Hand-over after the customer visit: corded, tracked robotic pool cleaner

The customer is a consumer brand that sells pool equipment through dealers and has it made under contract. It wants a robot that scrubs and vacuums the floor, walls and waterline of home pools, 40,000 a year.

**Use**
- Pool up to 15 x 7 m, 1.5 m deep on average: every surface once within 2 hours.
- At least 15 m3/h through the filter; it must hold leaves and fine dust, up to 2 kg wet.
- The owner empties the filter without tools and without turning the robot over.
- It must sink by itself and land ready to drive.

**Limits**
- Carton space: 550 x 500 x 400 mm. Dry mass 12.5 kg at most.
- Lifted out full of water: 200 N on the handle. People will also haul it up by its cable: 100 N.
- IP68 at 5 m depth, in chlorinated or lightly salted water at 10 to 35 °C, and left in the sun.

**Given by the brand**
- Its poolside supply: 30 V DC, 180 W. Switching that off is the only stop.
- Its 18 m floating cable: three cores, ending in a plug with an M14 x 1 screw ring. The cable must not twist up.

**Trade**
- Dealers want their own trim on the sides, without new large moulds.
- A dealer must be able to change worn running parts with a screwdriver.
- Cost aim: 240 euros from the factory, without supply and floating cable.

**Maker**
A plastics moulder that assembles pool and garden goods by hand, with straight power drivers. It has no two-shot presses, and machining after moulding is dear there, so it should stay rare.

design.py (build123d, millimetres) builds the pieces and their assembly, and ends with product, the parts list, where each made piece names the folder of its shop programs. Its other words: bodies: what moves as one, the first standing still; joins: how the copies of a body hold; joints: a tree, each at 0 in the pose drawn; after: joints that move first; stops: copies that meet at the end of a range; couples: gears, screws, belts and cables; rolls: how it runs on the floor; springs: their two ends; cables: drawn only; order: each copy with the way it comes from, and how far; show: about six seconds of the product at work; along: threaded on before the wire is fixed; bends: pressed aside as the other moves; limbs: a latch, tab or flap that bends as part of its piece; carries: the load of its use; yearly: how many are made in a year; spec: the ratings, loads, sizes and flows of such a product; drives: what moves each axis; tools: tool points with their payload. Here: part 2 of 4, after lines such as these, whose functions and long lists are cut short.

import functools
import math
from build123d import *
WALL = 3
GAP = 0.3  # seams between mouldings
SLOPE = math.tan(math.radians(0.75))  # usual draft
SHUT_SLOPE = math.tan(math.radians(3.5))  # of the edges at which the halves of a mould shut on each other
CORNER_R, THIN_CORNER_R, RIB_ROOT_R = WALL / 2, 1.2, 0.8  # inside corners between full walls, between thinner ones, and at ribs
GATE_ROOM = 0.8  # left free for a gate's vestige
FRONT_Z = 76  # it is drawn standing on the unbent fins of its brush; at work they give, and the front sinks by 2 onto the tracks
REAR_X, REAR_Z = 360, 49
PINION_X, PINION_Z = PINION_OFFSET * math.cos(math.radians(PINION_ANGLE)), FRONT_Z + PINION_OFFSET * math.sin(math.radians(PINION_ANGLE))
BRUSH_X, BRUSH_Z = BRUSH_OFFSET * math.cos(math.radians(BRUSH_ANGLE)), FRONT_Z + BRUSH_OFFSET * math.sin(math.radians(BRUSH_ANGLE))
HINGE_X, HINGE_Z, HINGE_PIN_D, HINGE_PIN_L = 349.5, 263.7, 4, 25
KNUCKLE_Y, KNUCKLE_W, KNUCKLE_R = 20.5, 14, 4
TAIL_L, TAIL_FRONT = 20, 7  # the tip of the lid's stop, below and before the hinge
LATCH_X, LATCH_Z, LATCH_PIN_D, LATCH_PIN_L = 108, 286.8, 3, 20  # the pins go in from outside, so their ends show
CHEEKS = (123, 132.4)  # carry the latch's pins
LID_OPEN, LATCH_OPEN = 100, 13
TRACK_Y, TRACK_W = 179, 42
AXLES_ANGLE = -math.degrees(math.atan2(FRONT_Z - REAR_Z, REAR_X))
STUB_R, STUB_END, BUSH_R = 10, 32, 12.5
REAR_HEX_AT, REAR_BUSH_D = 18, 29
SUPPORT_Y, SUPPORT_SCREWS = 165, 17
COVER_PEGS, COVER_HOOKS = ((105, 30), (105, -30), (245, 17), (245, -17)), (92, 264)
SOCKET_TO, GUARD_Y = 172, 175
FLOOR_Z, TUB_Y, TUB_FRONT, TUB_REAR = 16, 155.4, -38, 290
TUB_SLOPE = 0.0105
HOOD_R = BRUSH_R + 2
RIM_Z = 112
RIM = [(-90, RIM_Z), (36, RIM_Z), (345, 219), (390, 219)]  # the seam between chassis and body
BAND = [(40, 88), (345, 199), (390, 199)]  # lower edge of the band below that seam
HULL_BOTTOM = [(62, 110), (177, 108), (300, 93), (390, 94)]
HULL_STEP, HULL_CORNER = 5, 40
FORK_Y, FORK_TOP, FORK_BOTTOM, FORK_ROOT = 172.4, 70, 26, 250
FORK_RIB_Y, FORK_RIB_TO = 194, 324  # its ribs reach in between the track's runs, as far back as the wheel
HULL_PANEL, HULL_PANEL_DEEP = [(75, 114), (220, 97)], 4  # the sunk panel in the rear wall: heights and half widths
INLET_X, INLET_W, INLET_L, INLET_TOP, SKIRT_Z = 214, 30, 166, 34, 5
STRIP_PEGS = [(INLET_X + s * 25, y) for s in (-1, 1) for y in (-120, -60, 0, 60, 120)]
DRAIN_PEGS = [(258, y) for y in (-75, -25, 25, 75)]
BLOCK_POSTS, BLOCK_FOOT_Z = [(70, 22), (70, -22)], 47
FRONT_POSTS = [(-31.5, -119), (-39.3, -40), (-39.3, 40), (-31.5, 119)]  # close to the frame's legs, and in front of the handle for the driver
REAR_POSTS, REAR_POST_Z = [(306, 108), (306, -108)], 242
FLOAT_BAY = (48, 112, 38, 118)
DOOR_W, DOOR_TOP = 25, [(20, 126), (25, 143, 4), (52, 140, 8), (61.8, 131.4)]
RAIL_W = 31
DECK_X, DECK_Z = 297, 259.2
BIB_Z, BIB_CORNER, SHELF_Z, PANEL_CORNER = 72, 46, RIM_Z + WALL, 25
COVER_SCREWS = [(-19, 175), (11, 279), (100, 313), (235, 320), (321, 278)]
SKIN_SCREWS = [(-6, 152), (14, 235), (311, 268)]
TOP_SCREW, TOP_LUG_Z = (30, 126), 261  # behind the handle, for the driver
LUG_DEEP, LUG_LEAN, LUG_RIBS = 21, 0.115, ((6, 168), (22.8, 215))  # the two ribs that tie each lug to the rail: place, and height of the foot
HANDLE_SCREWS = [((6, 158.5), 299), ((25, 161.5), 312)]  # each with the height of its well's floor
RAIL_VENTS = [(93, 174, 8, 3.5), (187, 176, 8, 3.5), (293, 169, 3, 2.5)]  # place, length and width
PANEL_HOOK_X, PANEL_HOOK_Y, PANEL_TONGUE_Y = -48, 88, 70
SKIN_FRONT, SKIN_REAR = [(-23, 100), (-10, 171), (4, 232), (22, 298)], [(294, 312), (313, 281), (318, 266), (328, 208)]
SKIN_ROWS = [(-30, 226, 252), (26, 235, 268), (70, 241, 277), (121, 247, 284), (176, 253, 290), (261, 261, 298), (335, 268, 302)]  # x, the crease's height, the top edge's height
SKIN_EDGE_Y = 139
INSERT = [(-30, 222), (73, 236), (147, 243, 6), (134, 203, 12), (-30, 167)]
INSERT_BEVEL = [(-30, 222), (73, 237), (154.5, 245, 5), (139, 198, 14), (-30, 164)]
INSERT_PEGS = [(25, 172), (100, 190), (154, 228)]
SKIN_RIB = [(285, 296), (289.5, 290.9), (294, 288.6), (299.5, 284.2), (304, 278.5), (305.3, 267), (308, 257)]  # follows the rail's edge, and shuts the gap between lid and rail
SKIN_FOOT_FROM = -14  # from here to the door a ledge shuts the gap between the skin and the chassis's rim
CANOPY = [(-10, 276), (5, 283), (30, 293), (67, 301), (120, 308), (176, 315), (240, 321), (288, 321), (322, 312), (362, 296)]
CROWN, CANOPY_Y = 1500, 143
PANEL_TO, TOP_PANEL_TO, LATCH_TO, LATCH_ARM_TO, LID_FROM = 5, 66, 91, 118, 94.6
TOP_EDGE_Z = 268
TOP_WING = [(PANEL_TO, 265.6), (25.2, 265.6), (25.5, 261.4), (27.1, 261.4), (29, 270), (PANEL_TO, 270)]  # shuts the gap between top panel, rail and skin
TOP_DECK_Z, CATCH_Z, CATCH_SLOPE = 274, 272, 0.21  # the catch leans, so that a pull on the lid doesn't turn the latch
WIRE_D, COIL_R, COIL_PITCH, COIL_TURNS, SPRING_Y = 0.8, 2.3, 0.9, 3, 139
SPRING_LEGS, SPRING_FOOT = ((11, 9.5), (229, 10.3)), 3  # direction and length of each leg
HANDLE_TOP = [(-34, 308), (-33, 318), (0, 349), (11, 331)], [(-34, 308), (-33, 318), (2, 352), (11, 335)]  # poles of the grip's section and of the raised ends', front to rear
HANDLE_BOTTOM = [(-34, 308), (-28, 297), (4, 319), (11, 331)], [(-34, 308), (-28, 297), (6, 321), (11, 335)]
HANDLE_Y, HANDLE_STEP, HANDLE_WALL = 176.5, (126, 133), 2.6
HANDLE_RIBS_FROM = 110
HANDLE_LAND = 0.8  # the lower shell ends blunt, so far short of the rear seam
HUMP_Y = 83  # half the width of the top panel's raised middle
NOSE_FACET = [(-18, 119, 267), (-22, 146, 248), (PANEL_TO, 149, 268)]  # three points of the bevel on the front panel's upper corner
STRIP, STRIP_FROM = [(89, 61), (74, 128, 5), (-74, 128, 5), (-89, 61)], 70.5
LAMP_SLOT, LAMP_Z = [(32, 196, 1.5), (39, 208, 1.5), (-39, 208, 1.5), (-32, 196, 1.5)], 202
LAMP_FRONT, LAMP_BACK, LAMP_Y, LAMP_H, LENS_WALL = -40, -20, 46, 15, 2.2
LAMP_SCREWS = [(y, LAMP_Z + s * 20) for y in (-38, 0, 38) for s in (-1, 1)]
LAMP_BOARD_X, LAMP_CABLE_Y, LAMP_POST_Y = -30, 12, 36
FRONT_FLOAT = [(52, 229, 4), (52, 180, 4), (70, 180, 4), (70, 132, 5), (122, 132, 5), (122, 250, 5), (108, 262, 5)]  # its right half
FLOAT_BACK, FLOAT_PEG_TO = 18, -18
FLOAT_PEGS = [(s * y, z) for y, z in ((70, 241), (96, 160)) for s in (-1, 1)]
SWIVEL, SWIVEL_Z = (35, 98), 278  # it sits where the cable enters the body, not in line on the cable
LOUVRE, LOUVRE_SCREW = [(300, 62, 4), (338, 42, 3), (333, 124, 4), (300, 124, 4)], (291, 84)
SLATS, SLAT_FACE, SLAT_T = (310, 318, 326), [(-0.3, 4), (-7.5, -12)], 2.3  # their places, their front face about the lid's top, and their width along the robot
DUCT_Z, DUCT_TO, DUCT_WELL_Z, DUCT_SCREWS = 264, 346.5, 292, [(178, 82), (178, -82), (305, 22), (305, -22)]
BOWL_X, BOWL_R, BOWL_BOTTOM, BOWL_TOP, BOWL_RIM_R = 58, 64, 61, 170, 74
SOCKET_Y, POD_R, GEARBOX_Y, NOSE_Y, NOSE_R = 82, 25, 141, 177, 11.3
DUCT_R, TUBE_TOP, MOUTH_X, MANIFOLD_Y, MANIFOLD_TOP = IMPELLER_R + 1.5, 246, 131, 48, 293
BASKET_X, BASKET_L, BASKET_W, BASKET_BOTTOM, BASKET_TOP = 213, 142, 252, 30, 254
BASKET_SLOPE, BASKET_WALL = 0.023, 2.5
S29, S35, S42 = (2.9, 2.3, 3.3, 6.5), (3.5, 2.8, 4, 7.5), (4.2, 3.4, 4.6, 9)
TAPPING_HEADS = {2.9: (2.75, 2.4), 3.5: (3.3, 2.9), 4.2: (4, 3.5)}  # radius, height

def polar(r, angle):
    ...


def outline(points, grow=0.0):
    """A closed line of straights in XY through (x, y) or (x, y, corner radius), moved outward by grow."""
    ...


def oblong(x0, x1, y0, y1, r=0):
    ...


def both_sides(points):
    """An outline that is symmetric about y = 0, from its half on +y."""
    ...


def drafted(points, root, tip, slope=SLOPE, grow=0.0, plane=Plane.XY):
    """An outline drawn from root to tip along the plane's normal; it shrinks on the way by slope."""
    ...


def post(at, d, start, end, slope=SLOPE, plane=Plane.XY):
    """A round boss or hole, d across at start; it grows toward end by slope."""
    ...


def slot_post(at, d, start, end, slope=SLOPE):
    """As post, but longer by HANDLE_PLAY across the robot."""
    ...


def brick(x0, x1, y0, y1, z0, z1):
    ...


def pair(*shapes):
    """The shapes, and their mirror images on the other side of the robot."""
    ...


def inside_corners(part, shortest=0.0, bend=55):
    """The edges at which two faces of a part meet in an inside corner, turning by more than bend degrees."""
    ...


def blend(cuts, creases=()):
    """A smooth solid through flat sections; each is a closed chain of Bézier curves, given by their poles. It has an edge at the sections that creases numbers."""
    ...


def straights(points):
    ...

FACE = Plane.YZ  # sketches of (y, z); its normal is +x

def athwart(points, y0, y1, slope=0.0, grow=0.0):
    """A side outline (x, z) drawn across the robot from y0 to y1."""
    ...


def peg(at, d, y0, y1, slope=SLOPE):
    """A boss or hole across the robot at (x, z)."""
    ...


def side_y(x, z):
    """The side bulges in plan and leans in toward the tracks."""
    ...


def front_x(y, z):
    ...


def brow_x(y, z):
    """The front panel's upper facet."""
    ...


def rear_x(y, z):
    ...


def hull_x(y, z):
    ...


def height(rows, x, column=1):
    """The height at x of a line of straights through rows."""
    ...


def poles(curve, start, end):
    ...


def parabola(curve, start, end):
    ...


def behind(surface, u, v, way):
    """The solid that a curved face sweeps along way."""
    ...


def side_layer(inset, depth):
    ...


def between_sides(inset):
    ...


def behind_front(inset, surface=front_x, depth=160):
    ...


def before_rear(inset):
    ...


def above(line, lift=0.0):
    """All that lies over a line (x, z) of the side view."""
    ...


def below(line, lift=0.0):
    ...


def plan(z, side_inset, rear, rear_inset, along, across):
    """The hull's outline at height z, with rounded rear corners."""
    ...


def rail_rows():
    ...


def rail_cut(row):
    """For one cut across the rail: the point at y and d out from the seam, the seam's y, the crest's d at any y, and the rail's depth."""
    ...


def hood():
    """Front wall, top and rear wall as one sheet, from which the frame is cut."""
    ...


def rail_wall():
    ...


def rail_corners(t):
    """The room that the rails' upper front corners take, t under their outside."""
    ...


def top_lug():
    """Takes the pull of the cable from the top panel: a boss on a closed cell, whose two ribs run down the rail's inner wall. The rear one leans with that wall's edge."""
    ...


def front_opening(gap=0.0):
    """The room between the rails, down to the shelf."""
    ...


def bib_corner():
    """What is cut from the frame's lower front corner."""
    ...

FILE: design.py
def hinge_block():
    """The two lugs of the lid's right hinge with the hood that joins them, and the rooms for the knuckle and its tail. The open lid's tail bears up under the hood."""
    u, v, r, y = HINGE_X, HINGE_Z, KNUCKLE_R, KNUCKLE_Y
    stop, front, half = v + polar(TAIL_FRONT, LID_OPEN)[1] - polar(TAIL_L, LID_OPEN)[0], u - TAIL_L - 1.9, KNUCKLE_W / 2
    side = [(front - 3, DECK_Z - 1), (front - 2.7, stop + 4, 2), (u - 11, stop + 4), (u - r, v + r), (u + r - 0.1, v + r, r - 0.2), (u + r, DECK_Z - 1)]
    block = athwart(side, 0, 50) & drafted(oblong(u - 30, u + 9, y - HINGE_PIN_L / 2, y + HINGE_PIN_L / 2), DECK_Z - 1, stop + 5, 0.009)
    slot = drafted(oblong(u - 14, u + 9, y - half, y + half), DECK_Z - WALL - 1, stop + 5, -0.009, 0.25) - brick(u + 1.6, u + 12, 0, 50, 240, DECK_Z)
    slot -= athwart([(front, stop - 20), (u - 12.4 + 20 * SHUT_SLOPE, stop - 20), (u - 12.4 - 6 * SHUT_SLOPE, stop + 6), (front, stop + 6)], 0, 50)
    return block, slot, drafted(oblong(front, u - 10, y - half, y + half), DECK_Z - WALL - 1, stop, 0.009, 0.05)


@functools.cache
def frame_body():
    """The upper frame without what its side slides form."""
    wells = [slot_post(at, S42[3] + 5, z - WALL, 330) & rail_corners(WALL / 2) & between_sides(0) - between_sides(RAIL_W - 1.5) for at, z in HANDLE_SCREWS]
    seats = [slot_post(at, S42[3] + 0.3, z, 335).fuse(slot_post(at, S42[2], z - WALL - 1, z + 1, 0)) for at, z in HANDLE_SCREWS]
    vents = [drafted(oblong(x - a / 2, x + a / 2, y - b / 2, y + b / 2, b / 2 - 0.1), 312, 350, -0.02, -0.3) for x, y, a, b in RAIL_VENTS]
    slots = [brick(PANEL_HOOK_X - w, PANEL_HOOK_X, y - 5.3, y + 5.3, RIM_Z - 1, SHELF_Z + 1) for y, w in ((PANEL_HOOK_Y, 3.2), (PANEL_TONGUE_Y, 2.9))]
    block, *rooms = hinge_block()
    with BuildPart() as frame:
        add(hood())
        add(pair(rail_wall()), clean=False)
        add([front_opening() - brick(250, 430, -260, 260, 0, DECK_Z), below([(x, height(RIM, x)) for x in (200, 345, 390)], GAP)], clean=False, mode=Mode.SUBTRACT)
        add(pair(bib_corner(), athwart(oblong(100, 260, 300, 340), side_y(178, 329) - 0.45, 200), *map(screw_seat, COVER_SCREWS + SKIN_SCREWS)), clean=False, mode=Mode.SUBTRACT)
        add([drafted(oblong(-70, -19.5, -101, 101), SHELF_Z, RIM_Z, 0.05) & behind_front(1.5),
             drafted(both_sides([(DECK_X, 125), (311, 135), (311, 170), (370, 170)]), DECK_Z - WALL, DECK_Z, 0.03) & before_rear(1.5) & between_sides(RAIL_W - 1.5)])  # shelf and deck
        add([post(at, S42[3], REAR_POST_Z, DECK_Z - 1) for at in REAR_POSTS] + [post(at, S42[3], SHELF_Z + 0.32, SHELF_Z - 1, 0) for at in FRONT_POSTS[1:3]]
            + pair(top_lug(), *wells, block), clean=False)
        add([post(at, S42[1], REAR_POST_Z - 1, DECK_Z - 2, -0.01) for at in REAR_POSTS] + [post(at, S42[2], RIM_Z - 1, SHELF_Z + 1, 0) for at in FRONT_POSTS] + pair(
            post(TOP_SCREW, S42[1], TOP_LUG_Z + 1, TOP_LUG_Z - LUG_DEEP + 3, -0.01), *seats, *slots, *rooms, *vents), clean=False, mode=Mode.SUBTRACT)
    return frame.part


def seat_y(at):
    """The flat seat for a screw's head in the rail's inner wall."""
    return side_y(*at) - RAIL_W + 0.8


def screw_seat(at):
    """It runs out upward in the leaning wall."""
    return drafted(oblong(at[0] - 3.6, at[0] + 3.6, seat_y(at) - 3, seat_y(at)), at[1] - 3.6, at[1] + 40, -0.009, -0.04)


def frame_holes():
    """The screw holes across the right rail's inner wall, and the hinge pin's."""
    return [peg(at, S35[2], seat_y(at) - 0.1, 240, 0) for at in COVER_SCREWS + SKIN_SCREWS] + [peg((HINGE_X, HINGE_Z), HINGE_PIN_D - 0.04, KNUCKLE_Y - HINGE_PIN_L / 2 - 0.3, 240, 0)]


def make_upper_frame():
    with BuildPart() as frame:
        add(frame_body(), clean=False)
        add(pair(*frame_holes()), clean=False, mode=Mode.SUBTRACT)
    return frame.part


@functools.cache
def skin_body(t, proud=0.0):
    """What the right skin's outside (t = 0) or inside encloses: the side, a crease, and a shoulder that rises to the lid."""
    cuts = []
    for x, crease, top in SKIN_ROWS:
        flank = lambda z: (x, side_y(x, z) - t + proud, z)
        a, b = Vector(flank(crease - 0.4 * t - 1.6 * proud)), Vector(x, SKIN_EDGE_Y - t, top - 0.95 * t)
        knee = Vector(x, a.Y - 0.42 * (a.Y - b.Y) + 0.1 * t, a.Z + 0.72 * (b.Z - a.Z))
        foot = Vector(x, b.Y, 95 - t)
        cuts.append([(foot, flank(foot.Z)), poles(flank, foot.Z, a.Z), (a, knee, b), (b, foot)])
    return blend(cuts)


def skin_outline(root=210, tip=120, grow=0.0):
    return athwart([*SKIN_FRONT, *SKIN_REAR, (SKIN_REAR[-1][0], SKIN_FRONT[0][1])], root, tip, 0.01, grow)


def rail_boss(at, end):
    """A screw boss that stands on the rail's inner wall."""
    return peg(at, S35[3] - 0.5, seat_y(at), end, 0.01) - between_sides(RAIL_W - WALL - 0.04)


@functools.cache
def make_right_rail_cover():
    cuts = []
    for row in rail_rows()[1:]:
        at, _, _, depth = rail_cut(row)
        flat, depth = row[6], min(depth, 32)
        y = lambda d, inset: side_y(at(0, d).X, at(0, d).Z) - inset
        points = [(0, -GAP), (0, -flat), (11, 1 - depth), (RAIL_W - WALL - 0.25, -depth), (RAIL_W - WALL - 0.25, 2.4 - depth), (12.2, 3.5 - depth), (2.8, 1.2 - flat), (2.8, -GAP)]
        cuts.append(straights([at(y(d, inset), d) for inset, d in points]))
    with BuildPart() as cover:
        add(blend(cuts))
        add([below(RIM, GAP), below(RIM[:2], GATE_ROOM)], clean=False, mode=Mode.SUBTRACT)  # it is gated under its front foot
        add(skin_body(-0.7, 3) & skin_outline(120, 210, 0.35), clean=False, mode=Mode.SUBTRACT)
        add([rail_boss(at, side_y(*at) - 1.5) for at in COVER_SCREWS], clean=False)
        add([peg(at, S35[1], seat_y(at), side_y(*at) - WALL, -0.01) for at in COVER_SCREWS], clean=False, mode=Mode.SUBTRACT)
        add(cover.solids().sort_by(SortBy.VOLUME)[-1], clean=False, mode=Mode.REPLACE)
    return cover.part


def make_left_rail_cover():
    return mirror(make_right_rail_cover(), Plane.XZ)


def door_top(grow=0.0):
    return athwart([(DOOR_TOP[0][0], PINION_Z + 1), *DOOR_TOP, (DOOR_TOP[-1][0], PINION_Z + 1)], 180, 150, SLOPE, grow)


def insert_bevel():
    """The skin slopes down to the insert's rear end."""
    x, z = 135, 222
    tangent = Plane((x, side_y(x, z), z), (1, side_y(x + 1, z) - side_y(x, z), 0), (side_y(x + 1, z) - side_y(x, z), -1, side_y(x, z + 1) - side_y(x, z)))
    return Solid.make_loft([outline(points, 1.5).moved(tangent.location * Location((-x, -z, depth))) for points, depth in ((INSERT, 1.4), (INSERT_BEVEL, -0.2))], ruled=True)


@functools.cache
def make_right_skin():
    inside = skin_body(WALL / 2)
    tabs = [athwart([(x - 1, z - 7), (x + 1, z - 7), (x + 1, z + 22), (x - 1, z + 22)], side_y(x, z) + 2, side_y(x, z) - 7.5, SLOPE) for x in (130, 210, 290) for z in [height(RIM, x)]]
    tabs = [(tab & inside) - (side_layer(-3, WALL + 3.3) - above(RIM, 0.1)) for tab in tabs]  # they reach behind the chassis's rim
    catch = athwart([(LATCH_X + 2, CATCH_Z), (LATCH_X + 5, CATCH_Z + 3 * CATCH_SLOPE), (LATCH_X + 5, 290), (LATCH_X + 2, 290)], 170, SKIN_EDGE_Y + 0.2, 0.012, 0.35) & inside
    rib = athwart([*SKIN_RIB, *((x - 1.7, z - 1.5) for x, z in SKIN_RIB[::-1])], CANOPY_Y + 1, 190, -0.009) & inside
    foot = athwart(oblong(SKIN_FOOT_FROM, DOOR_TOP[0][0] - 0.5, RIM_Z + GAP, RIM_Z + 2.5), tub_y(RIM_Z) - WALL, 170, -0.009) & inside
    with BuildPart() as skin:
        add(skin_body(0))
        add(skin_body(WALL), clean=False, mode=Mode.SUBTRACT)
        add(skin_outline() & above(RIM, 0.1), clean=False, mode=Mode.INTERSECT)
        add([(athwart([(-60, 200), (20, 200), (25, 250), (36, 300), (-60, 300)], 100, 200, SLOPE, 0.7) + athwart([(284, 340), (284.5, 299), (294, 277), (294, 240), (350, 240), (350, 340)], 100, 200, SLOPE, 0.7)) & between_sides(RAIL_W - WALL - 0.5), door_top(0.4), insert_bevel(),
             athwart(INSERT, 160, 205, SLOPE, 2.1), brick(LATCH_X - 9, LATCH_X + 2, 130, CANOPY_Y + 0.2, 265, 300)], clean=False, mode=Mode.SUBTRACT)
        add([rail_boss(at, 200) & inside for at in SKIN_SCREWS] + [peg(at, 4, side_y(*at) - 6.5, side_y(*at) - 1.5) for at in INSERT_PEGS] + tabs + [catch, rib, foot], clean=False)
        add([peg(at, S35[1], seat_y(at), 200, -0.01) & skin_body(WALL + 0.3) for at in SKIN_SCREWS], clean=False, mode=Mode.SUBTRACT)
    return skin.part


def make_left_skin():
    return mirror(make_right_skin(), Plane.XZ)


@functools.cache
def make_right_insert():
    """Its three ears are welded onto pegs inside the skin."""
    with BuildPart() as insert:
        add(side_layer(1.5, 8) & athwart(INSERT, 155, 205, SLOPE, 1.87) & skin_outline())
        add([side_layer(WALL + 0.1, 5) & athwart(oblong(x - 5 + dx, x + 5, z - 5, z + 5 + dz, 3), 150, 200, SLOPE, 0.4) for (x, z), (dx, dz) in zip(INSERT_PEGS, ((0, 8), (0, 8), (-14, 0)))], clean=False)
        add([side_layer(4.8, 20), *(peg(at, 4.1, 150, 200, 0) for at in INSERT_PEGS)], clean=False, mode=Mode.SUBTRACT)
    return insert.part


def make_left_insert():
    return mirror(make_right_insert(), Plane.XZ)


# ---------------------------------------------------------------- panels, handle and lid

@functools.cache
def canopy(t):
    """What the crowned top (t = 0) or its underside encloses."""
    cuts = []
    for x, z in CANOPY:
        z -= t * math.hypot(1, (height(CANOPY, x + 8) - height(CANOPY, x - 8)) / 16)
        half, r = CANOPY_Y + max(0, 30 - x) * 0.14 - t - 0.5, 6 - t
        crown = lambda y: Vector(x, y, z - y * y / CROWN)
        low, foot = crown(half) + Vector(0, 0.3, -0.7 * r), Vector(x, half + 1.5, 235 - t)
        side = [(foot, low), (low, crown(half), crown(half - r))]
        cuts.append([*side, poles(crown, half - r, r - half), *([Vector(p.X, -p.Y, p.Z) for p in curve] for curve in side), (foot, (x, -foot.Y, foot.Z))])
    return blend(cuts)


def top_z(x, y):
    return height(CANOPY, x) - y * y / CROWN


def nose(t):
    """What the front panel's facets enclose."""
    top = behind(lambda x, y: (x, y, 283 + 0.36 * (x - 5) - (x - 5) ** 2 / 150 - (1 + 0.022 * (x - 5)) * y * y / CROWN - 1.15 * t), (-75, 40), (-190, 190), (0, 0, -220))
    a, b, c = map(Vector, NOSE_FACET)
    corner = post((0, 0), 200, -t, 60, 0, Plane(a, z_dir=(c - a).cross(b - a)))
    return (behind_front(t - 0.3) & behind_front(1.14 * t, brow_x, 260) & top).cut(*pair(corner))


def hook_taper(y, end):
    """The width and the foot of a hook, from the panel's face back to end."""
    return drafted(oblong(y - 5, y + 5, RIM_Z - 5, 130), front_x(y, SHELF_Z), end, SHUT_SLOPE, 0, FACE)


def panel_hook(y, barbed):
    """Reaches through the shelf: a hook catches under it, a plain tongue keeps the panel from sliding off the hooks."""
    x, root = PANEL_HOOK_X, front_x(y, SHELF_Z) + 1.2
    hook = [(x - 0.2, RIM_Z - 0.1), (x + 0.8, RIM_Z - 0.1), (x + 0.8, RIM_Z - 0.6), (x - 0.9, RIM_Z - 4), (x - 1.8, RIM_Z - 4), (x - 1.8, SHELF_Z + 0.15)]
    tongue = [(x - 0.1, RIM_Z + 0.5), (x - 0.9, RIM_Z - 2), (x - 2, RIM_Z - 2), (x - 2.8, RIM_Z + 0.5), (x - 2.8, SHELF_Z + 0.15)]
    side = [(root, SHELF_Z + 2.6), (x - 0.2, SHELF_Z + 2.3), *(hook if barbed else tongue), (root, SHELF_Z + 0.3)]
    return athwart(side, y - 6, y + 6) & hook_taper(y, x + 2)


@functools.cache
def front_panel_body():
    inside, (x, y) = nose(WALL / 2), TOP_SCREW
    tab = drafted(oblong(y - 8, y + 6, TOP_LUG_Z + 0.1, TOP_LUG_Z + 2.55), x + 6, -30, -0.01, 0, FACE) & inside
    edge = brick(-90, PANEL_TO - GAP, -170, 170, 90, CANOPY[1][1] - 0.9)
    with BuildPart() as panel:
        add(nose(0) & edge)
        add(nose(WALL), mode=Mode.SUBTRACT)
        add(front_opening(GAP), clean=False, mode=Mode.INTERSECT)
        add([drafted(LAMP_SLOT, -60, -40, 0, GAP, FACE), brick(-80, -40, -55, 55, 100, SHELF_Z + 3.3)], clean=False, mode=Mode.SUBTRACT)
        add([post(at, S35[3] - 0.5, LAMP_BACK - 2.5, front_x(*at) + 1.5, SLOPE, FACE) for at in LAMP_SCREWS] + [post(at, 4, FLOAT_PEG_TO, max(front_x(*at), brow_x(*at)) + 1.8, 0.01, FACE) for at in FLOAT_PEGS] + pair(tab), clean=False)
        add([post(at, S35[1], LAMP_BACK, front_x(*at) + WALL, -0.009, FACE) for at in LAMP_SCREWS], clean=False, mode=Mode.SUBTRACT)
    return panel.part


def panel_holes():
    return pair(post(TOP_SCREW, S42[2], TOP_LUG_Z - 1, 330, 0))


def make_front_panel():
    with BuildPart() as panel:
        add([front_panel_body(), *pair(panel_hook(PANEL_HOOK_Y, True), panel_hook(PANEL_TONGUE_Y, False))], clean=False)
        add(panel_holes(), clean=False, mode=Mode.SUBTRACT)
    return panel.part


def make_front_strip():
    """Covers the frame's lower middle; the two middle screws of the shelf clamp its tongue."""
    x, y = FRONT_POSTS[2]
    body = lambda t: behind_front(t - 5.5) & drafted(STRIP, -50, -75, 0.2, 2.4 - t, FACE) & drafted(oblong(-99, 99, STRIP_FROM + t, 140), -55, -80, 0.015, 0, FACE)
    tongue = drafted(oblong(-54, 54, SHELF_Z + 0.42, SHELF_Z + 2.5), x + 7, -72, -0.009, 0, FACE) & behind_front(-4.2)
    with BuildPart() as strip:
        add(body(0))
        add([body(2.5), behind_front(-1.4)], mode=Mode.SUBTRACT)
        fillet(inside_corners(strip, 3), THIN_CORNER_R)
        add(tongue)
        fillet(inside_corners(strip, 20), THIN_CORNER_R)
        add(pair(drafted(oblong(y - 2.3, y + 2.3, RIM_Z, SHELF_Z + 5), x - 2.3, 0, -0.01, 0, FACE)), mode=Mode.SUBTRACT)
    return strip.part


def skin_seam(lift):
    return above([(-30, 266 - lift), (22, 267), *((x, top) for x, _, top in SKIN_ROWS[2:6]), (285, 299.5), (303, DECK_Z + 0.6 - lift), (HINGE_X - 7, DECK_Z + 0.7 - lift), (HINGE_X - 4, HINGE_Z + 0.5 - lift), (HINGE_X + 12, HINGE_Z + 0.5 - lift)], lift)


def top_body(t):
    """What the top panel's outside (t = 0) or inside encloses: its middle rises toward the latch, and it steps down to a deck."""
    step = [(PANEL_TO - 2 * t, 230), (PANEL_TO - 2 * t, 330), (TOP_PANEL_TO - 0.45 - t, 330), (TOP_PANEL_TO + 0.25 - t, TOP_DECK_Z - t, 3 - 0.8 * t), (MOUTH_X + 2 * t, TOP_DECK_Z - t), (MOUTH_X + 2 * t, 230)]
    hump = behind(lambda x, y: (x, y, 281 + 0.5 * (x - 5) - (x - 5) ** 2 / 480 - y * y / CROWN - 1.06 * t), (20, 80), (-100, 100), (0, 0, -15))
    return canopy(t).fuse(hump & drafted(oblong(0, 99, -HUMP_Y, HUMP_Y), 296, 270, -0.1, -t).fuse(drafted(oblong(0, 99, -HUMP_Y, HUMP_Y), 296, 310, 0.1, -t))) & athwart(step, -200, 200)

def make_top_panel():
    """Two ribs carry the cable's pull from the swivel's well to both screws."""
    (x, y), inside, floor = TOP_SCREW, canopy(1.4), TOP_LUG_Z + 2.7
    window = [(1, MANIFOLD_Y + 10, 250, 0), (1, MANIFOLD_Y + 9, MANIFOLD_TOP + 1, 14), (-1, MANIFOLD_Y + 9, MANIFOLD_TOP + 1, 14), (-1, MANIFOLD_Y + 10, 250, 0)]
    arch = [(-y, 300), (-y, SWIVEL_Z - WALL), (-60, MANIFOLD_TOP - 10), (60, MANIFOLD_TOP - 10), (SWIVEL[1] - 15, SWIVEL_Z - WALL), (SWIVEL[1] + 15, SWIVEL_Z - WALL), (y - 4, floor + 1), (y, floor + 1), (y, 300)]
    ribs = [drafted(oblong(u - 1.1, u + 1.1, -y, y), 300, floor, 0.009, 0.15) & drafted(arch, 0, 60, 0, 0, FACE) & inside for u in (x - 4, x + 4)]
    screw, (head_r, head_h) = COVER_SCREWS[1], TAPPING_HEADS[S35[0]]
    notch = drafted(oblong(0, screw[0] + head_r, seat_y(screw) - head_h, 170), 260, 272, SLOPE, 0.5)  # lets the wing pass a rail screw's head
    wing = (athwart(TOP_WING, y, 160) & between_sides(RAIL_W + GAP)).cut(canopy(2.8), notch, skin_seam(0.4) & brick(-5, 140, 0, 190, TOP_EDGE_Z, 300))
    with BuildPart() as panel:
        add(top_body(0))
        add(top_body(2.8), mode=Mode.SUBTRACT)
        add(brick(-5, 140, -190, 190, 200, TOP_EDGE_Z) + [b - skin_seam(0.4) for b in pair(drafted(oblong(-5, 140, SKIN_EDGE_Y - 1, 190), 260, 300, 0.02))], clean=False, mode=Mode.SUBTRACT)
        add(drafted([(s * y, z, r) for s, y, z, r in window], 58, 140, 0, 0, FACE), clean=False, mode=Mode.SUBTRACT)
        fillet(inside_corners(panel, 4).filter_by_position(Axis.X, TOP_PANEL_TO - 4, TOP_PANEL_TO), CORNER_R)
        add([*pair(post(TOP_SCREW, 14, floor, 300) & inside), post(SWIVEL, 32, SWIVEL_Z - WALL, 300) & inside, *ribs], clean=False)
        add([*pair(post(TOP_SCREW, 9, floor + WALL, 300).fuse(post(TOP_SCREW, S42[2], 250, 300, 0))), post(SWIVEL, 27, SWIVEL_Z, 310, 0.03).fuse(post(SWIVEL, 16.2, 250, 300, 0))], clean=False, mode=Mode.SUBTRACT)
        roots = inside_corners(panel).filter_by(lambda edge: edge.bounding_box().min.Z > SWIVEL_Z - 2 and edge.bounding_box().max.X < TOP_PANEL_TO - 10)
        fillet(roots, RIB_ROOT_R)
        add(pair(wing), clean=False)
    return panel.part


def handle_body(lines, t, deep=0):
    """The handle's upper or lower half, or all that lies down to deep under its face: it bows forward and up, and its raised ends round off."""
    (grip, end), (low, high) = lines, HANDLE_STEP
    rows = [(0, grip, 1), (low / 2, grip, 1), (low, grip, 1), (high, end, 1), (150, end, 1), (HANDLE_Y - 11, end, 1), (HANDLE_Y - 3 - t, end, 0.96), (HANDLE_Y - t, end, 0.8)]
    cuts = []
    for y, line, full in [(-y, *rest) for y, *rest in rows[:0:-1]] + rows:
        a, b = Vector(line[0]), Vector(line[-1])
        along, rise = (b - a).normalized(), Vector(line[2]) - a
        out = (rise - along * rise.dot(along)).normalized()

        def spot(p, drop=0):
            u, v = (Vector(p) - a).dot(along), (Vector(p) - a).dot(out)
            u = (b - a).length / 2 + (u - (b - a).length / 2) * (1 - t / 22) * (0.85 + 0.15 * full)
            q = a + along * u + out * (v * full * (1 - t / 13) - 0.25 * t)
            x, z = q.X + y * y / 1200, q.Y - y * y / 3700 - drop
            return Vector(x, y + math.copysign(abs(y) > 150, y) * (0.12 * (x - 10) - 0.04 * (z - 310)), z)  # the ends follow the rails
        points = [spot(p) for p in line]
        feet = [points[0], *(spot(p, deep) for p in line[::3] if deep), points[-1]]
        cuts.append([points, *zip(feet, feet[1:])])
    return blend(cuts, (4, 5, 9, 10)) & brick(a.X + 0.4, 60, -200, 200, 250, 360)


def handle_rib(start, end):
    angle = math.degrees(math.atan2(end[1] - start[1], end[0] - start[0]))
    return drafted(oblong(0, math.dist(start, end), -1.4, 1.4), 340, 295, 0.009, 0.1).moved(Location(start, angle))


def make_handle_top():
    """Each end has two bosses. A rib runs from the closed tube through each of them and stands on the rail, and a third joins the two."""
    under, rails, floor, places = handle_body(HANDLE_TOP, 1.2, 40), rail_corners(-0.15), handle_body(HANDLE_BOTTOM, HANDLE_WALL, 40), [at for at, _ in HANDLE_SCREWS]
    cheek = handle_body(HANDLE_BOTTOM, 0) & drafted([(-20, HANDLE_Y - 6), (8, HANDLE_Y - 2.7), (8, 190), (-20, 190)], 320, 280, 0.06, 0.8)
    ribs = [handle_rib((x - (y * y - HANDLE_RIBS_FROM ** 2) / 1200, HANDLE_RIBS_FROM), (x, y)) - floor for x, y in places]
    ribs += [handle_rib(*places), *(handle_rib((x, y), (x, 190)) for x, y in places)]
    with BuildPart() as handle:
        add(handle_body(HANDLE_TOP, 0))
        add(handle_body(HANDLE_TOP, HANDLE_WALL), clean=False, mode=Mode.SUBTRACT)
        add(pair(cheek, *(rib & under for rib in ribs)), clean=False)
        add(rails, clean=False, mode=Mode.SUBTRACT)
        add(pair(*(post(at, S42[3] - 0.2, z, 345) & under for at, z in HANDLE_SCREWS)), clean=False)
        add(pair(*(post(at, S42[1], z - 1, 345, -0.01) & handle_body(HANDLE_TOP, HANDLE_WALL, 40) for at, z in HANDLE_SCREWS)), clean=False, mode=Mode.SUBTRACT)
    return handle.part


def make_handle_bottom():
    """Welded to the top along both seams and on its ribs, so that the two bend as one tube. The ends are open, and let the water in and out."""
    x, z = HANDLE_BOTTOM[0][-1]
    land = behind(lambda v, w: (x - HANDLE_LAND + v * v / 1200 + 0.02 * (w - z), v, w), (-180, 180), (290, 350), (20, 0, 0))
    with BuildPart() as handle:
        add(handle_body(HANDLE_BOTTOM, 0))
        add(handle_body(HANDLE_BOTTOM, HANDLE_WALL), clean=False, mode=Mode.SUBTRACT)
        add(between_sides(RAIL_W + 0.6), clean=False, mode=Mode.INTERSECT)
        add(land, clean=False, mode=Mode.SUBTRACT)
    return handle.part


def lid_room(t):
    return canopy(t) & before_rear(t)


def knuckle():
    """Half of the lid's hinge: two plates that run from the lid's top past the pin and down through the deck, as its stop. A web between them keeps the pump from drawing water down the deck's slot."""
    u, v = HINGE_X, HINGE_Z
    side = [(u - 11.4, v + 45), (u - 11, v + 3), (u - TAIL_FRONT, v - TAIL_L), (u + 0.9, v - TAIL_L), (u + 1.2, v - KNUCKLE_R), (u + 3.1, v - 2.2), (u + 3.2, v + 0.7), (u + 2, v + 2), (u - 5.8, v + 45)]
    middles = [KNUCKLE_Y + s * (KNUCKLE_W / 2 - 2.05) for s in (1, -1)]
    web = athwart([*side[:2], (u - 9.4, v + 3), (u - 9, v + 45)], *middles)
    return [web & canopy(1.4), *(athwart(side, 0, 50) & drafted(oblong(u - 20, u + 9, y - 2, y + 2), v + 45, v - TAIL_L - 1, 0.009) & canopy(1.4) for y in middles)]


def lid_front(z):
    """The drafted face in which the lid and the web of its ledge end at the front."""
    return LID_FROM + SLOPE * (z - top_z(LID_FROM, CHEEKS[0])), z


def lid_ledge():
    """Reaches under the latch bar, so that the pump can't draw water through the gap between the two."""
    x, y = LID_FROM, CHEEKS[1] + 2.6
    level = lambda drop: canopy(0).moved(Location((0, 0, -drop)))
    web = athwart([lid_front(320), lid_front(275), (x + 3, 275), (x + 3.5, 320)], -200, 200) & level(1.4)
    shelf = athwart([(x - 8, 320), (x - 7.5, 275), (x + 1, 275), (x + 1, 320)], -200, 200) & level(6.2)
    return (web.fuse(shelf) - level(9)) & drafted(oblong(0, 200, -y, y), 310, 275)


@functools.cache
def lid_body():
    inside = lid_room(1.4)
    cheeks = [drafted(oblong(LID_FROM + 5, LATCH_ARM_TO + 8, y, y + WALL), 298, LATCH_Z - 6) & inside for y in CHEEKS]
    notches = [drafted(oblong(340, 360, KNUCKLE_Y + s * (KNUCKLE_W / 2 + 0.05), KNUCKLE_Y + s * (HINGE_PIN_L / 2 + 0.3)), HINGE_Z + 5, 255, -0.003) for s in (1, -1)]
    arm_room = athwart([(80, 320), (80, 270), *((LATCH_ARM_TO + 4 + SHUT_SLOPE * (z - LATCH_Z), z) for z in (270, 320))], 136, 160)
    bosses = [(at, DUCT_WELL_Z, S35) for at in DUCT_SCREWS] + [((LOUVRE_SCREW[0], s * LOUVRE_SCREW[1]), top_z(*LOUVRE_SCREW) - 11, S29) for s in (1, -1)]
    with BuildPart() as lid:
        add(lid_room(0))
        add(lid_room(2.8), clean=False, mode=Mode.SUBTRACT)
        add(skin_seam(0.4) & athwart([lid_front(250), (400, 250), (400, 340), lid_front(340)], -200, 200), clean=False, mode=Mode.INTERSECT)
        add(pair(arm_room, drafted(LOUVRE, 280, 330, SLOPE, 0.75), *notches), clean=False, mode=Mode.SUBTRACT)
        add([lid_ledge(), *pair(*cheeks, *knuckle())] + [post(at, screw[3], low, 330) & inside for at, low, screw in bosses], clean=False)
        fillet(inside_corners(lid, 100), THIN_CORNER_R)
        add([post(at, screw[1], low - 1, top_z(*at) - 2.6, -0.01) for at, low, screw in bosses], clean=False, mode=Mode.SUBTRACT)
    return lid.part


def lid_holes():
    return [peg((HINGE_X, HINGE_Z), HINGE_PIN_D + 0.2, KNUCKLE_Y - KNUCKLE_W / 2 - 0.3, 200, 0), peg((LATCH_X, LATCH_Z), LATCH_PIN_D + 0.3, CHEEKS[0] - 1, 200, 0)]


def make_lid():
    with BuildPart() as lid:
        add(lid_body(), clean=False)
        add(pair(*lid_holes()), clean=False, mode=Mode.SUBTRACT)
    return lid.part


@functools.cache
def latch_body():
    front, top = lambda z: (TOP_PANEL_TO + 0.6 - SLOPE * (z - LATCH_Z), z), top_z(TOP_PANEL_TO, 0)
    side = [(TOP_PANEL_TO + 1.8, height(SKIN_ROWS, 68, 2) + 0.4), (LATCH_X + 2, 283.4), (LATCH_ARM_TO + 1, 285.6, 2.5), (LATCH_ARM_TO + 0.5, 320), front(320), front(LATCH_Z)]
    tail = [(LATCH_X - 5, 288.8), (LATCH_X - 3, CATCH_Z - 5), (LATCH_X + 1, CATCH_Z - 5), (LATCH_X + 4.3, CATCH_Z - 1.1), (LATCH_X + 4.6, 290)]
    tab = [front(top - 2), front(top + 3.2), (TOP_PANEL_TO - 6, top + 4.4), (TOP_PANEL_TO - 5.9, top + 6.6, 1), (TOP_PANEL_TO, top + 5.8), (TOP_PANEL_TO + 12, top - 0.2)]
    with BuildPart() as latch:
        add(canopy(0) & athwart(side, -200, 200))
        add([canopy(2.8), brick(LATCH_TO, 130, -136.5, 136.5, 270, 330)], clean=False, mode=Mode.SUBTRACT)
        add((drafted(oblong(LATCH_TO - 2.4, LATCH_TO - 0.1, -135, 135), 305, 280, 0.01) & canopy(1.4)) - canopy(0).moved(Location((0, 0, -5.7))), clean=False)  # lies over the lid's ledge, and meets its edge when lifted
        add(athwart(tab, -40, 40) & drafted(oblong(0, 99, -32, 32), top - 3, top + 9, 0.2), clean=False)  # for the fingers
        add(pair(athwart(tail, 130, 150) & drafted(oblong(90, 130, CANOPY_Y - 3.2, CANOPY_Y - 0.5), 290, 260, 0.01)), clean=False)
    return latch.part


def latch_cuts():
    """The notch that leaves the hook, and the pivot's hole."""
    hook = [(LATCH_X + u, CATCH_Z - 0.4 + (u - 2) * CATCH_SLOPE) for u in (1.4, 9)]
    return [athwart([*hook, (LATCH_X + 9, 283.4), (LATCH_X + 1.4, 283)], CANOPY_Y - 4, 200), peg((LATCH_X, LATCH_Z), LATCH_PIN_D - 0.04, 138, 200, 0)]


def make_latch_bar():
    with BuildPart() as latch:
        add(latch_body(), clean=False)
        add(pair(*latch_cuts()), clean=False, mode=Mode.SUBTRACT)
    return latch.part


def spring_points():
    """About the latch's axis: the upper leg's tip and root, then the lower leg's root, knee and foot."""
    (a, upper), (b, lower) = SPRING_LEGS
    end = -COIL_PITCH * (COIL_TURNS + (b - a - 180) / 360)
    at = lambda angle, turn, length, y: Vector(polar(COIL_R, angle + turn)[0] + polar(length, angle)[0], y, polar(COIL_R, angle + turn)[1] + polar(length, angle)[1])
    return at(a, 90, upper, 0), at(a, 90, 0, 0), at(b, -90, 0, end), at(b, -90, lower, end), at(b, -90, lower, end - SPRING_FOOT)


def make_latch_spring():
    """One leg lifts the latch's rear end, the other hooks under the lid's cheek."""
    tip, top, root, knee, foot = spring_points()
    leg, wire = FilletPolyline(root, knee, foot, radius=1), WIRE_D / 2
    with BuildPart() as spring:
        add(peg((0, 0), 2 * COIL_R + WIRE_D + 0.04, wire + 0.02, root.Y - wire - 0.02, 0) - peg((0, 0), 2 * COIL_R - WIRE_D - 0.04, 1, -9, 0))
        add(Solid.make_cylinder(wire, (tip - top).length, Plane(top, z_dir=tip - top)))
        add(Solid.sweep(Face(Wire.make_circle(wire, Plane(root, z_dir=knee - root))), Wire(leg.edges())))
    return spring.part


def louvre_body():
    """Thin slats, which leave the jet its way. Each ends in two gussets, on which the halves of the mould shut."""
    bars = lambda section: [Solid.make_loft([Wire.make_polygon([(u + a, v, top_z(u, v) + b) for a, b in section]) for v in (36, 130)], ruled=True) for u in SLATS]
    (top, high), (foot, low) = SLAT_FACE
    back, heel = top + SLAT_T, top + SLAT_T + SHUT_SLOPE * (high - low)
    slats, hollows = bars([*SLAT_FACE, (heel, low), (back, high)]), bars([(back, high), (foot + SLAT_T, low), (heel + GAP, low), (back + GAP, high)])
    with BuildPart() as louvre:
        add(drafted(LOUVRE, 280, 330, SLOPE, 0.5))
        add(drafted(LOUVRE, 330, 280, SLOPE, -1.9).cut(*slats), mode=Mode.SUBTRACT)
        add([hollow & drafted(LOUVRE, 280, 330, SLOPE, -3.2) for hollow in hollows], mode=Mode.SUBTRACT)
        add(canopy(0.1) - canopy(7), clean=False, mode=Mode.INTERSECT)
    return louvre.part


def louvre_tab():
    (x, y), seat = LOUVRE_SCREW, top_z(*LOUVRE_SCREW) - 11
    side = [(x - 5, seat - 2.2), (x + 9.2, seat - 2.2), (x + 9.4, seat + 4.7), (x + 6.9, seat + 4.7), (x + 6.7, seat), (x - 5, seat)]
    return (athwart(side, y - 7, y + 7) & drafted(oblong(x - 9, x + 15, y - 6, y + 6), seat - 3, seat + 5)) - post(LOUVRE_SCREW, S29[2], seat - 3, seat + 1, 0)


@functools.cache
def make_right_louvre():
    with BuildPart() as louvre:
        add([louvre_body(), louvre_tab()], clean=False)
    return louvre.part


def make_left_louvre():
    return mirror(make_right_louvre(), Plane.XZ)


def make_lid_duct():
    """Shuts the basket, and with the lid forms the two channels from the manifold to the louvres."""
    floor, top, hinges = DUCT_Z + 2.5, 330, KNUCKLE_Y + HINGE_PIN_L / 2 + 0.4
    channel = both_sides([(MOUTH_X - 10, MANIFOLD_Y + 2), (205, MANIFOLD_Y + 8, 50), (290, 127, 30), (380, 129)])
    wedge = both_sides([(215, 0, 6), (300, 36, 30), (380, 37)])
    walls = [drafted(channel, floor - 1, top, 0.01, 2.8) - drafted(channel, floor - 2, top + 1, -0.01, -0.01), drafted(wedge, floor - 1, top, 0.01) - drafted(wedge, floor - 2, top + 1, -0.01, -2.8)]
    with BuildPart() as duct:
        add(drafted(both_sides([(MOUTH_X + 0.25, 134, 6), (298, 134), (304, 139.5), (DUCT_TO + 0.5, 139.5)]), DUCT_Z, floor, 0))
        add(drafted(oblong(312, 314.2, -139.2, 139.2), DUCT_Z + 1, DECK_Z + 0.5))  # shuts the gap over the deck
        add([w & athwart([(MOUTH_X + 0.22, 250), (MOUTH_X + 1.02, 340), (DUCT_TO - 1.5, 340), (DUCT_TO, 250)], -140, 140) for w in walls])
        add([post(at, 12.6, DUCT_WELL_Z, floor - 1) for at in DUCT_SCREWS])
        fillet(inside_corners(duct, 5).filter_by_position(Axis.Z, floor - 0.1, floor + 0.1), THIN_CORNER_R)
        fillet(inside_corners(duct, 5).filter_by_position(Axis.Z, DUCT_Z - 0.1, DUCT_Z + 0.1), THIN_CORNER_R)
        add([post(at, 8, DUCT_WELL_Z - 2.5, DUCT_Z - 1).fuse(post(at, S35[2], DUCT_Z, DUCT_WELL_Z + 1, 0)) for at in DUCT_SCREWS], mode=Mode.SUBTRACT)
        add(canopy(2.95) & before_rear(3.1), clean=False, mode=Mode.INTERSECT)
        add([*pair(drafted(LOUVRE, 280, 335, 0, 1.2) - canopy(7.6)), brick(HINGE_X - TAIL_L - 9.5, 360, -hinges, hinges, DUCT_Z - 1, floor + 1)], clean=False, mode=Mode.SUBTRACT)
    return duct.part


# ---------------------------------------------------------------- lamp and floats

def lamp_outline():
    return oblong(-LAMP_Y, LAMP_Y, LAMP_Z - LAMP_H, LAMP_Z + LAMP_H, 5)


def make_lamp_lens():
    with BuildPart() as lens:
        add(drafted(lamp_outline(), LAMP_BACK, LAMP_FRONT, SLOPE, 0, FACE))
        add(drafted(oblong(-LAMP_Y - 0.5, LAMP_Y + 0.5, LAMP_Z - 24, LAMP_Z + 24, 5), LAMP_BACK - 2.5, LAMP_BACK, 0, 0, FACE))
        add(drafted(LAMP_SLOT, LAMP_FRONT + 1, -55, SLOPE, 0.1, FACE) & behind_front(0.3))
        add([drafted(lamp_outline(), LAMP_BACK + 1, LAMP_FRONT + LENS_WALL, SLOPE, -LENS_WALL, FACE), drafted([(y, z, r + 2) for y, z, r in LAMP_SLOT], LAMP_FRONT + 3, -55, SLOPE, -2, FACE) & behind_front(2.5)], mode=Mode.SUBTRACT)
        fillet(inside_corners(lens), LENS_WALL / 2)
        add([post(at, S35[2], LAMP_BACK - 3, LAMP_BACK + 1, 0, FACE) for at in LAMP_SCREWS], mode=Mode.SUBTRACT)
    return lens.part


def make_lamp_back():
    posts = [(s * LAMP_POST_Y, LAMP_Z) for s in (1, -1)]
    with BuildPart() as back:
        add(drafted(lamp_outline(), LAMP_BACK, LAMP_BACK + 2.5, 0, 0.5, FACE))
        add(drafted(lamp_outline(), LAMP_BACK + 1, LAMP_BACK - 2.5, 0, -2.35, FACE) - drafted(lamp_outline(), LAMP_BACK, LAMP_BACK - 3, 0, -3.6, FACE))
        add([post(at, 6, LAMP_BOARD_X, LAMP_BACK + 1, SLOPE, FACE) for at in posts])
        add([post(at, S29[1], LAMP_BOARD_X - 1, LAMP_BACK, -0.01, FACE) for at in posts] + [post((LAMP_CABLE_Y, LAMP_Z), 12.2, LAMP_BACK - 1, LAMP_BACK + 3, 0, FACE)], mode=Mode.SUBTRACT)
    return back.part


def make_lamp_board():
    with BuildPart() as board:
        with BuildSketch():
            RectangleRounded(2 * LAMP_Y - 8, 2 * LAMP_H - 8, 2)
            with GridLocations(2 * LAMP_POST_Y, 0, 2, 1):
                Circle(1.6, mode=Mode.SUBTRACT)
        extrude(amount=1.6)
    return board.part


def make_front_float():
    """Most of the foam is here, high up, so that the robot turns onto its tracks. With the two bottom floats and the rollers flooded it leaves about 6 N of weight under water."""
    with BuildPart() as block:
        add(drafted([*FRONT_FLOAT, *((-y, z, r) for y, z, r in FRONT_FLOAT[::-1])], FLOAT_BACK, -60, 0.02, 0, FACE))
        add(behind_front(WALL + 1) & behind_front(WALL + 1.7, brow_x), mode=Mode.INTERSECT)
        add([post(at, 3.6, FLOAT_PEG_TO + 2, -60, SLOPE, FACE) for at in FLOAT_PEGS], mode=Mode.SUBTRACT)
    return block.part


def make_bottom_float():
    x0, x1, y0, y1 = FLOAT_BAY
    with BuildPart() as block:
        add(drafted(oblong((x0 - x1) / 2, (x1 - x0) / 2, (y0 - y1) / 2, (y1 - y0) / 2, 6), 0, BOWL_BOTTOM - FLOOR_Z - WALL - 0.2, 0.02, 0.5))
        chamfer(block.edges().group_by(Axis.Z)[0], 1.5)
    return block.part


# ---------------------------------------------------------------- chassis

def tub_y(z):
    return TUB_Y + TUB_SLOPE * (z - FLOOR_Z)


def on_axle_line(u, v=0.0):
    """(x, z) of a place given along the line between the axles."""
    a = math.radians(AXLES_ANGLE)
    return u * math.cos(a) - v * math.sin(a), FRONT_Z + u * math.sin(a) + v * math.cos(a)


def brush_hood(t):
    """The tunnel in which the front brush runs, between the chassis's cheeks."""
    side = [(-60, 0), (-60, BRUSH_Z + HOOD_R), (BRUSH_X + HOOD_R - 0.6, BRUSH_Z + HOOD_R, HOOD_R - 1), (BRUSH_X + HOOD_R + 1, 0)]
    return athwart(side, -200, 200, 0, t) & (drafted(oblong(-70, 60, -153, 153), 0, 90, TUB_SLOPE) if not t else brick(-70, 60, -190, 190, -9, 99))


def hull_panel(t):
    """What is sunk into the rear wall; its sides are bevelled."""
    cuts = []
    for z, half in HULL_PANEL:
        floor, y = lambda v: (hull_x(v, z) - HULL_PANEL_DEEP - t, v, z), half - 8 + 0.3 * t
        rim = [floor(y), (hull_x(half, z) + HULL_PANEL_DEEP - t, y + 16, z), (400, y + 16, z)]
        rim += [(u, -v, z) for u, v, _ in rim[::-1]]
        cuts.append(Wire([parabola(floor, -y, y), *map(Edge.make_line, rim, rim[1:])]))
    return Solid.make_loft(cuts, ruled=True)


def tub_body(t):
    """What the chassis's outside (t = 0) or inside encloses, up to well above its rim."""
    lower = drafted(oblong(TUB_FRONT + 1, TUB_REAR, -TUB_Y, TUB_Y, 6), FLOOR_Z + t, 135, -TUB_SLOPE, TUB_SLOPE * t - t) - above([(150, 134), (300, 104 + t)])
    front = athwart([(60 + t, 240), *((x + t, z + t) for x, z in HULL_BOTTOM), (390, 240)], -220, 220)
    hull = Solid.make_loft([plan(z, HULL_STEP + t, hull_x, t, HULL_CORNER - t, HULL_CORNER - t) for z in (80, 150, 215)]) - above(BAND, 6) - hull_panel(t)
    band_x = lambda y, z: rear_x(y, RIM[-1][1]) + 0.02 * (z - RIM[-1][1])
    band = Solid.make_loft([plan(z, t, band_x, t + 0.1, 9 - t, 20 - t) for z in (90, 160, 235)]) & (above([BAND[0], (*BAND[1], 2 * t), BAND[2]], t) - athwart(oblong(40, 400, 240, 410), -270, 270))
    if not t:  # draft for the side slides under the ledges
        front = front.cut(*pair(athwart([(30, 240), (60, 240), *HULL_BOTTOM, (390, 50), (30, 50)], TUB_Y + 2, 200, -0.02, -0.02)))
        band = band.cut(*pair(athwart([*BAND, (390, 50), (40, 50)], TUB_Y + 2, 200, -0.02, -0.02)))
    return (lower - brush_hood(t)).fuse(hull & front, band & front)


def fork_side():
    """The side outline of the arms that carry the rear roller."""
    r = REAR_BUSH_D / 2 + WALL
    return athwart([(FORK_ROOT, FORK_TOP), (REAR_X + 10, REAR_Z + r + 0.5, 6), (REAR_X + 10, REAR_Z - r - 0.5, 6), (FORK_ROOT, FORK_BOTTOM)], 150, 200, SLOPE)


def fork_slot():
    """The bushing snaps in past a mouth that is a little narrower than it."""
    r = REAR_BUSH_D / 2
    mouth = [(REAR_X + 3, r - 0.75), (REAR_X + 6, r - 0.75), (REAR_X + 11, r + 0.6)]
    return peg((REAR_X, REAR_Z), 2 * r + 0.25, FORK_Y - 3, 240, 0.0).fuse(athwart([(x, REAR_Z + v) for x, v in both_sides([(REAR_X, r - 0.9), *mouth])], FORK_Y - 3, 240))


def fork_plan(inner, outer):
    """The arm's web, which springs from the tub's corner."""
    return [(TUB_REAR - 2, TUB_Y + inner - 3.5), (TUB_REAR + 18, FORK_Y + inner), (380, FORK_Y + inner), (380, FORK_Y + outer), (TUB_REAR + 16.5, FORK_Y + outer), (TUB_REAR - 7, TUB_Y + outer - 5.6)]


def fork():
    """A ribbed channel with a collar for the rear bushing."""
    wheel = TRACK_Y - 0.5
    ribs = [(FORK_ROOT + 2, TUB_Y - 1), (TUB_REAR - 3.5, TUB_Y - 1), (TUB_REAR + 17, FORK_Y + 2), (380, FORK_Y + 2), (380, wheel), (FORK_RIB_TO, wheel), (FORK_RIB_TO - 1, FORK_RIB_Y), (TUB_REAR - 8, FORK_RIB_Y)]
    top, bottom = FORK_TOP - WALL, FORK_BOTTOM + WALL
    bays = [[(FORK_ROOT - 5, top + 0.1), (TUB_REAR - 7, top - 1), (TUB_REAR - 7, bottom + 1.2), (FORK_ROOT - 5, bottom - 0.2)]]
    bays += [[(TUB_REAR - 4.6, top - 1, 1), (FORK_RIB_TO - 11, top - 2, 0.5), (TUB_REAR + 2, bottom + 1.5, 1), (TUB_REAR - 4.6, bottom + 1.2, 1)],  # the diagonal ends short of the corners, so that no thick knot forms
             [(TUB_REAR + 5.2, bottom + 1.7, 0.5), (FORK_RIB_TO - 8, top - 2.1, 1), (FORK_RIB_TO - 3.8, top - 2.2, 1), (FORK_RIB_TO - 3.8, bottom + 2.6, 1)]]
    bays += [[(FORK_RIB_TO - 1.2, top - 2.2), (REAR_X, top - 3.2), (REAR_X, bottom + 5.4), (FORK_RIB_TO - 1.2, bottom + 2.8)]]
    frame = (drafted(ribs, FORK_BOTTOM - 1, FORK_TOP + 1, 0) & fork_side()).cut(*(athwart(bay, 150, 200, -SLOPE) for bay in bays))
    web = drafted(fork_plan(0, 3.6), FORK_TOP + 1, FORK_BOTTOM - 2, 0.01) & fork_side()
    collar = peg((REAR_X, REAR_Z), REAR_BUSH_D + 5.2, FORK_Y + 12, FORK_Y + 2, 0.01) & athwart(oblong(330, REAR_X + 9.5, 20, 80), 170, 200, SLOPE)
    return web.fuse(frame, collar) - fork_slot()


def side_holes():
    """What the right side slide cuts into the wall: the brush support's blind pilot holes, and the windows for the side cover's hooks."""
    holes = [peg((BRUSH_X + s * SUPPORT_SCREWS, BRUSH_Z), S35[1], TUB_Y - 1.5, SUPPORT_Y + 1, 0) for s in (1, -1)]
    for u, way in zip(COVER_HOOKS, (-1, 1)):
        holes.append(athwart([on_axle_line(u + way * a, b) for a, b in ((0.15, -5.6), (0.15, 5.6), (-3.4, 5.6), (-3.4, -5.6))], TUB_Y - 5, TUB_Y + 2))
    return holes


def stub_pockets():
    """They core the wheel's stub out, round its screw boss and half way into the wall."""
    axle, floor = (0, FRONT_Z), TUB_Y - 0.7
    return [peg(axle, 2 * STUB_R - 5.2, TRACK_Y + STUB_END + 1, floor, -0.01) - peg(axle, 8.2, 173, floor - 1, 0.01), peg(axle, S42[1], 174, floor, -0.01)]


def side_features():
    """The wheel's stub with its lugs, the brush support's bosses, the cover's sockets and the rear fork, on the right side."""
    axle, end, root = (0, FRONT_Z), TRACK_Y + STUB_END, TUB_Y - 0.5
    stub = peg(axle, 2 * STUB_R, end, root, 0.01).fuse(athwart(oblong(-12.9, 12.9, FRONT_Z - 1.5, FRONT_Z + 1.5), TRACK_Y + 0.5, root, -0.01),
                                                        athwart(oblong(-1.2, 1.2, FRONT_Z - 14, FRONT_Z + 14), GUARD_Y, root, -0.01))
    stub = stub.cut(*stub_pockets(), athwart(oblong(-1.55, 1.55, FRONT_Z - 11, FRONT_Z + 11), end - 2.6, end + 1))
    bosses = [peg(at, S35[3] - 0.3, SUPPORT_Y, root - 2, 0.01) - peg(at, S35[1], SUPPORT_Y + 1, root - 1, 0) for s in (1, -1) for at in [(BRUSH_X + s * SUPPORT_SCREWS, BRUSH_Z)]]
    sockets = [peg(at, 13.4, SOCKET_TO, root) - peg(at, 9, SOCKET_TO - 10, SOCKET_TO + 1, 0.01) - peg(at, 7.4, SOCKET_TO, TUB_Y + 1.5, -SLOPE) for at in (on_axle_line(*p) for p in COVER_PEGS)]
    return [stub, *bosses, *sockets, fork()]


def columns(t):
    """The hollow posts that carry the motor block and the frame's rear; their screws go in from below."""
    rear = [post(at, 17 - 2 * t, REAR_POST_Z - t, 91 - t, 0.018) & above(HULL_BOTTOM, 1.5 - t * 2) for at in REAR_POSTS]
    return rear + [post(at, 15 - 2 * t, BLOCK_FOOT_Z - t, FLOOR_Z + 1 - t, 0.018) for at in BLOCK_POSTS]


def inlet(t):
    return drafted(oblong(INLET_X - INLET_W / 2, INLET_X + INLET_W / 2, -INLET_L / 2, INLET_L / 2, 3), INLET_TOP + (t > 0), FLOOR_Z + 1 - t, -0.02, 2.4 - t)


def front_pilots():
    return [post(at, S42[1], RIM_Z + 1, BRUSH_Z + HOOD_R + 4, -0.01) for at in FRONT_POSTS]

def make_chassis():
    floor, (x0, x1, y0, y1) = FLOOR_Z + WALL, FLOAT_BAY
    bay = drafted(oblong(x0, x1, y0, y1, 6), floor - 1, floor + 9, SLOPE, 1.9) - drafted(oblong(x0, x1, y0, y1, 6), floor - 2, floor + 10, -SLOPE)
    foot = BASKET_SLOPE * (BASKET_TOP - BASKET_BOTTOM)
    y = BASKET_W / 2 - foot
    seats = [drafted(oblong(BASKET_X + s * 45 - 1, BASKET_X + s * 45 + 1, y - 12, TUB_Y - 1.5), floor - 1, 70, 0.01, 0.4) - drafted(
        [(100, BASKET_BOTTOM - 2.5), (y + 0.4, BASKET_BOTTOM - 2.5), (y + 1.2, 55), (y + 9, 71), (100, 71)], 100, 300, 0, 0, FACE) for s in (1, -1)]
    ledge = drafted([(-60, 98), (TUB_FRONT + 2, 98), (TUB_FRONT + 2, 148.5), (TUB_FRONT - 3.5, 142), (-60, 142)], RIM_Z, RIM_Z - 2.5, 0.03) & behind_front(3.7)  # shuts the gap behind the frame's front wall
    with BuildPart() as chassis:
        add(tub_body(0))
        add([tub_body(WALL), above(RIM)], clean=False, mode=Mode.SUBTRACT)
        fillet(inside_corners(chassis), CORNER_R)
        add([*columns(0), inlet(0), *pair(bay, ledge, *seats), *(post(at, S42[3] - 0.5, RIM_Z, BRUSH_Z + HOOD_R + 1, SLOPE if at[0] > TUB_FRONT else -SLOPE) for at in FRONT_POSTS)], clean=False)
        roots = inside_corners(chassis).filter_by(lambda edge: edge.bounding_box().max.Z < 100 and (edge @ 0.5).X > x0 - 5)
        fillet(roots, RIB_ROOT_R)
        add([*(c.fuse(post(at, S42[2], 0, 260, 0)) for c, at in zip(columns(2.4), REAR_POSTS + BLOCK_POSTS)), inlet(2.4), post((BRUSH_X - 4, 0), S42[2], 70, 100, 0),
             *front_pilots(), *(post(at, 4, 0, floor + 1, 0) for at in STRIP_PEGS + DRAIN_PEGS),
             *(drafted(oblong(266, 281, v - 21, v + 21, 2), FLOOR_Z - 1, floor + 1, 0) for v in (-72, -24, 24, 72)),
             *pair(athwart([(PINION_X - DOOR_W / 2, 130), (PINION_X - NOSE_R - 0.2, PINION_Z - NOSE_R - 0.2, NOSE_R), (PINION_X + NOSE_R + 0.2, PINION_Z - NOSE_R - 0.2, NOSE_R), (PINION_X + DOOR_W / 2, 130)], 150, 160),
                   athwart([(BRUSH_X - 12, 0), (BRUSH_X - 11.4, BRUSH_Z + 11.4, 11), (BRUSH_X + 11.4, BRUSH_Z + 11.4, 11), (BRUSH_X + 12, 0)], 150, 160), *side_holes(), *stub_pockets())], clean=False, mode=Mode.SUBTRACT)
        add(pair(*side_features()), clean=False)
        on_sides = inside_corners(chassis, 1).filter_by(lambda edge: all(abs(abs((edge @ t).Y) - tub_y((edge @ t).Z)) < 0.05 for t in (0, 0.5, 1)))
        fillet(on_sides.filter_by(lambda edge: (edge @ 0.5).X > x0), THIN_CORNER_R)  # the roots of the forks and sockets
    return chassis.part


@functools.cache
def make_right_door():
    """Slides down the chassis's slot onto the drive's nose; two hooks grip the wall from inside, and its head shows in the skin. It fills the gap from the skin's foot to the hull."""
    y, half, z, knee, hull = tub_y(RIM_Z) + 0.15, NOSE_R + 0.05, PINION_Z + 10, RIM_Z - 1, HULL_BOTTOM[0][0]
    side = [(y, PINION_Z), (y + 2.4, PINION_Z), (y + 2.4, knee), (y + 14.4, knee + 7), (y + 14.4, knee + 11), (y, knee + 2.6)]
    hook = [(half - 2, y + 1), (half - 1.8, y - 4.9), (half + 3, y - 4.9), (half + 3, y - 3.4), (half, y - 3.4), (half - 0.1, y + 1)]
    with BuildPart() as door:
        add(drafted(side, 0, 80, 0, 0, FACE))
        add(athwart([(0, RIM_Z + 2.5), (80, RIM_Z + 6.5), (80, 150), (0, 150)], 175, 150) - between_sides(3), clean=False)
        add(door_top() & between_sides(0.6), clean=False, mode=Mode.INTERSECT)
        add(drafted([(hull - 2.5, y - 1), (hull + 1, y - 1), (hull + 1, y + 2.5)], PINION_Z, 130, 0), clean=False, mode=Mode.SUBTRACT)  # clears the radius at the hull's front wall
        add([drafted([(PINION_X + s * u, v) for u, v in hook], z - 1, z + 6, 0) & athwart(oblong(0, 80, z, z + 5), y + 1, y - 5, SHUT_SLOPE) for s in (1, -1)], clean=False)
        add([peg((PINION_X, PINION_Z), 2 * NOSE_R + 0.3, 140, 170, 0), *(brick(*sorted((PINION_X + s * (half - 0.12), PINION_X + s * (half + 3.2))), y - 0.01, y + 3, z - 0.2, z + 5.2) for s in (1, -1))], clean=False, mode=Mode.SUBTRACT)
    return door.part


def make_left_door():
    return mirror(make_right_door(), Plane.XZ)
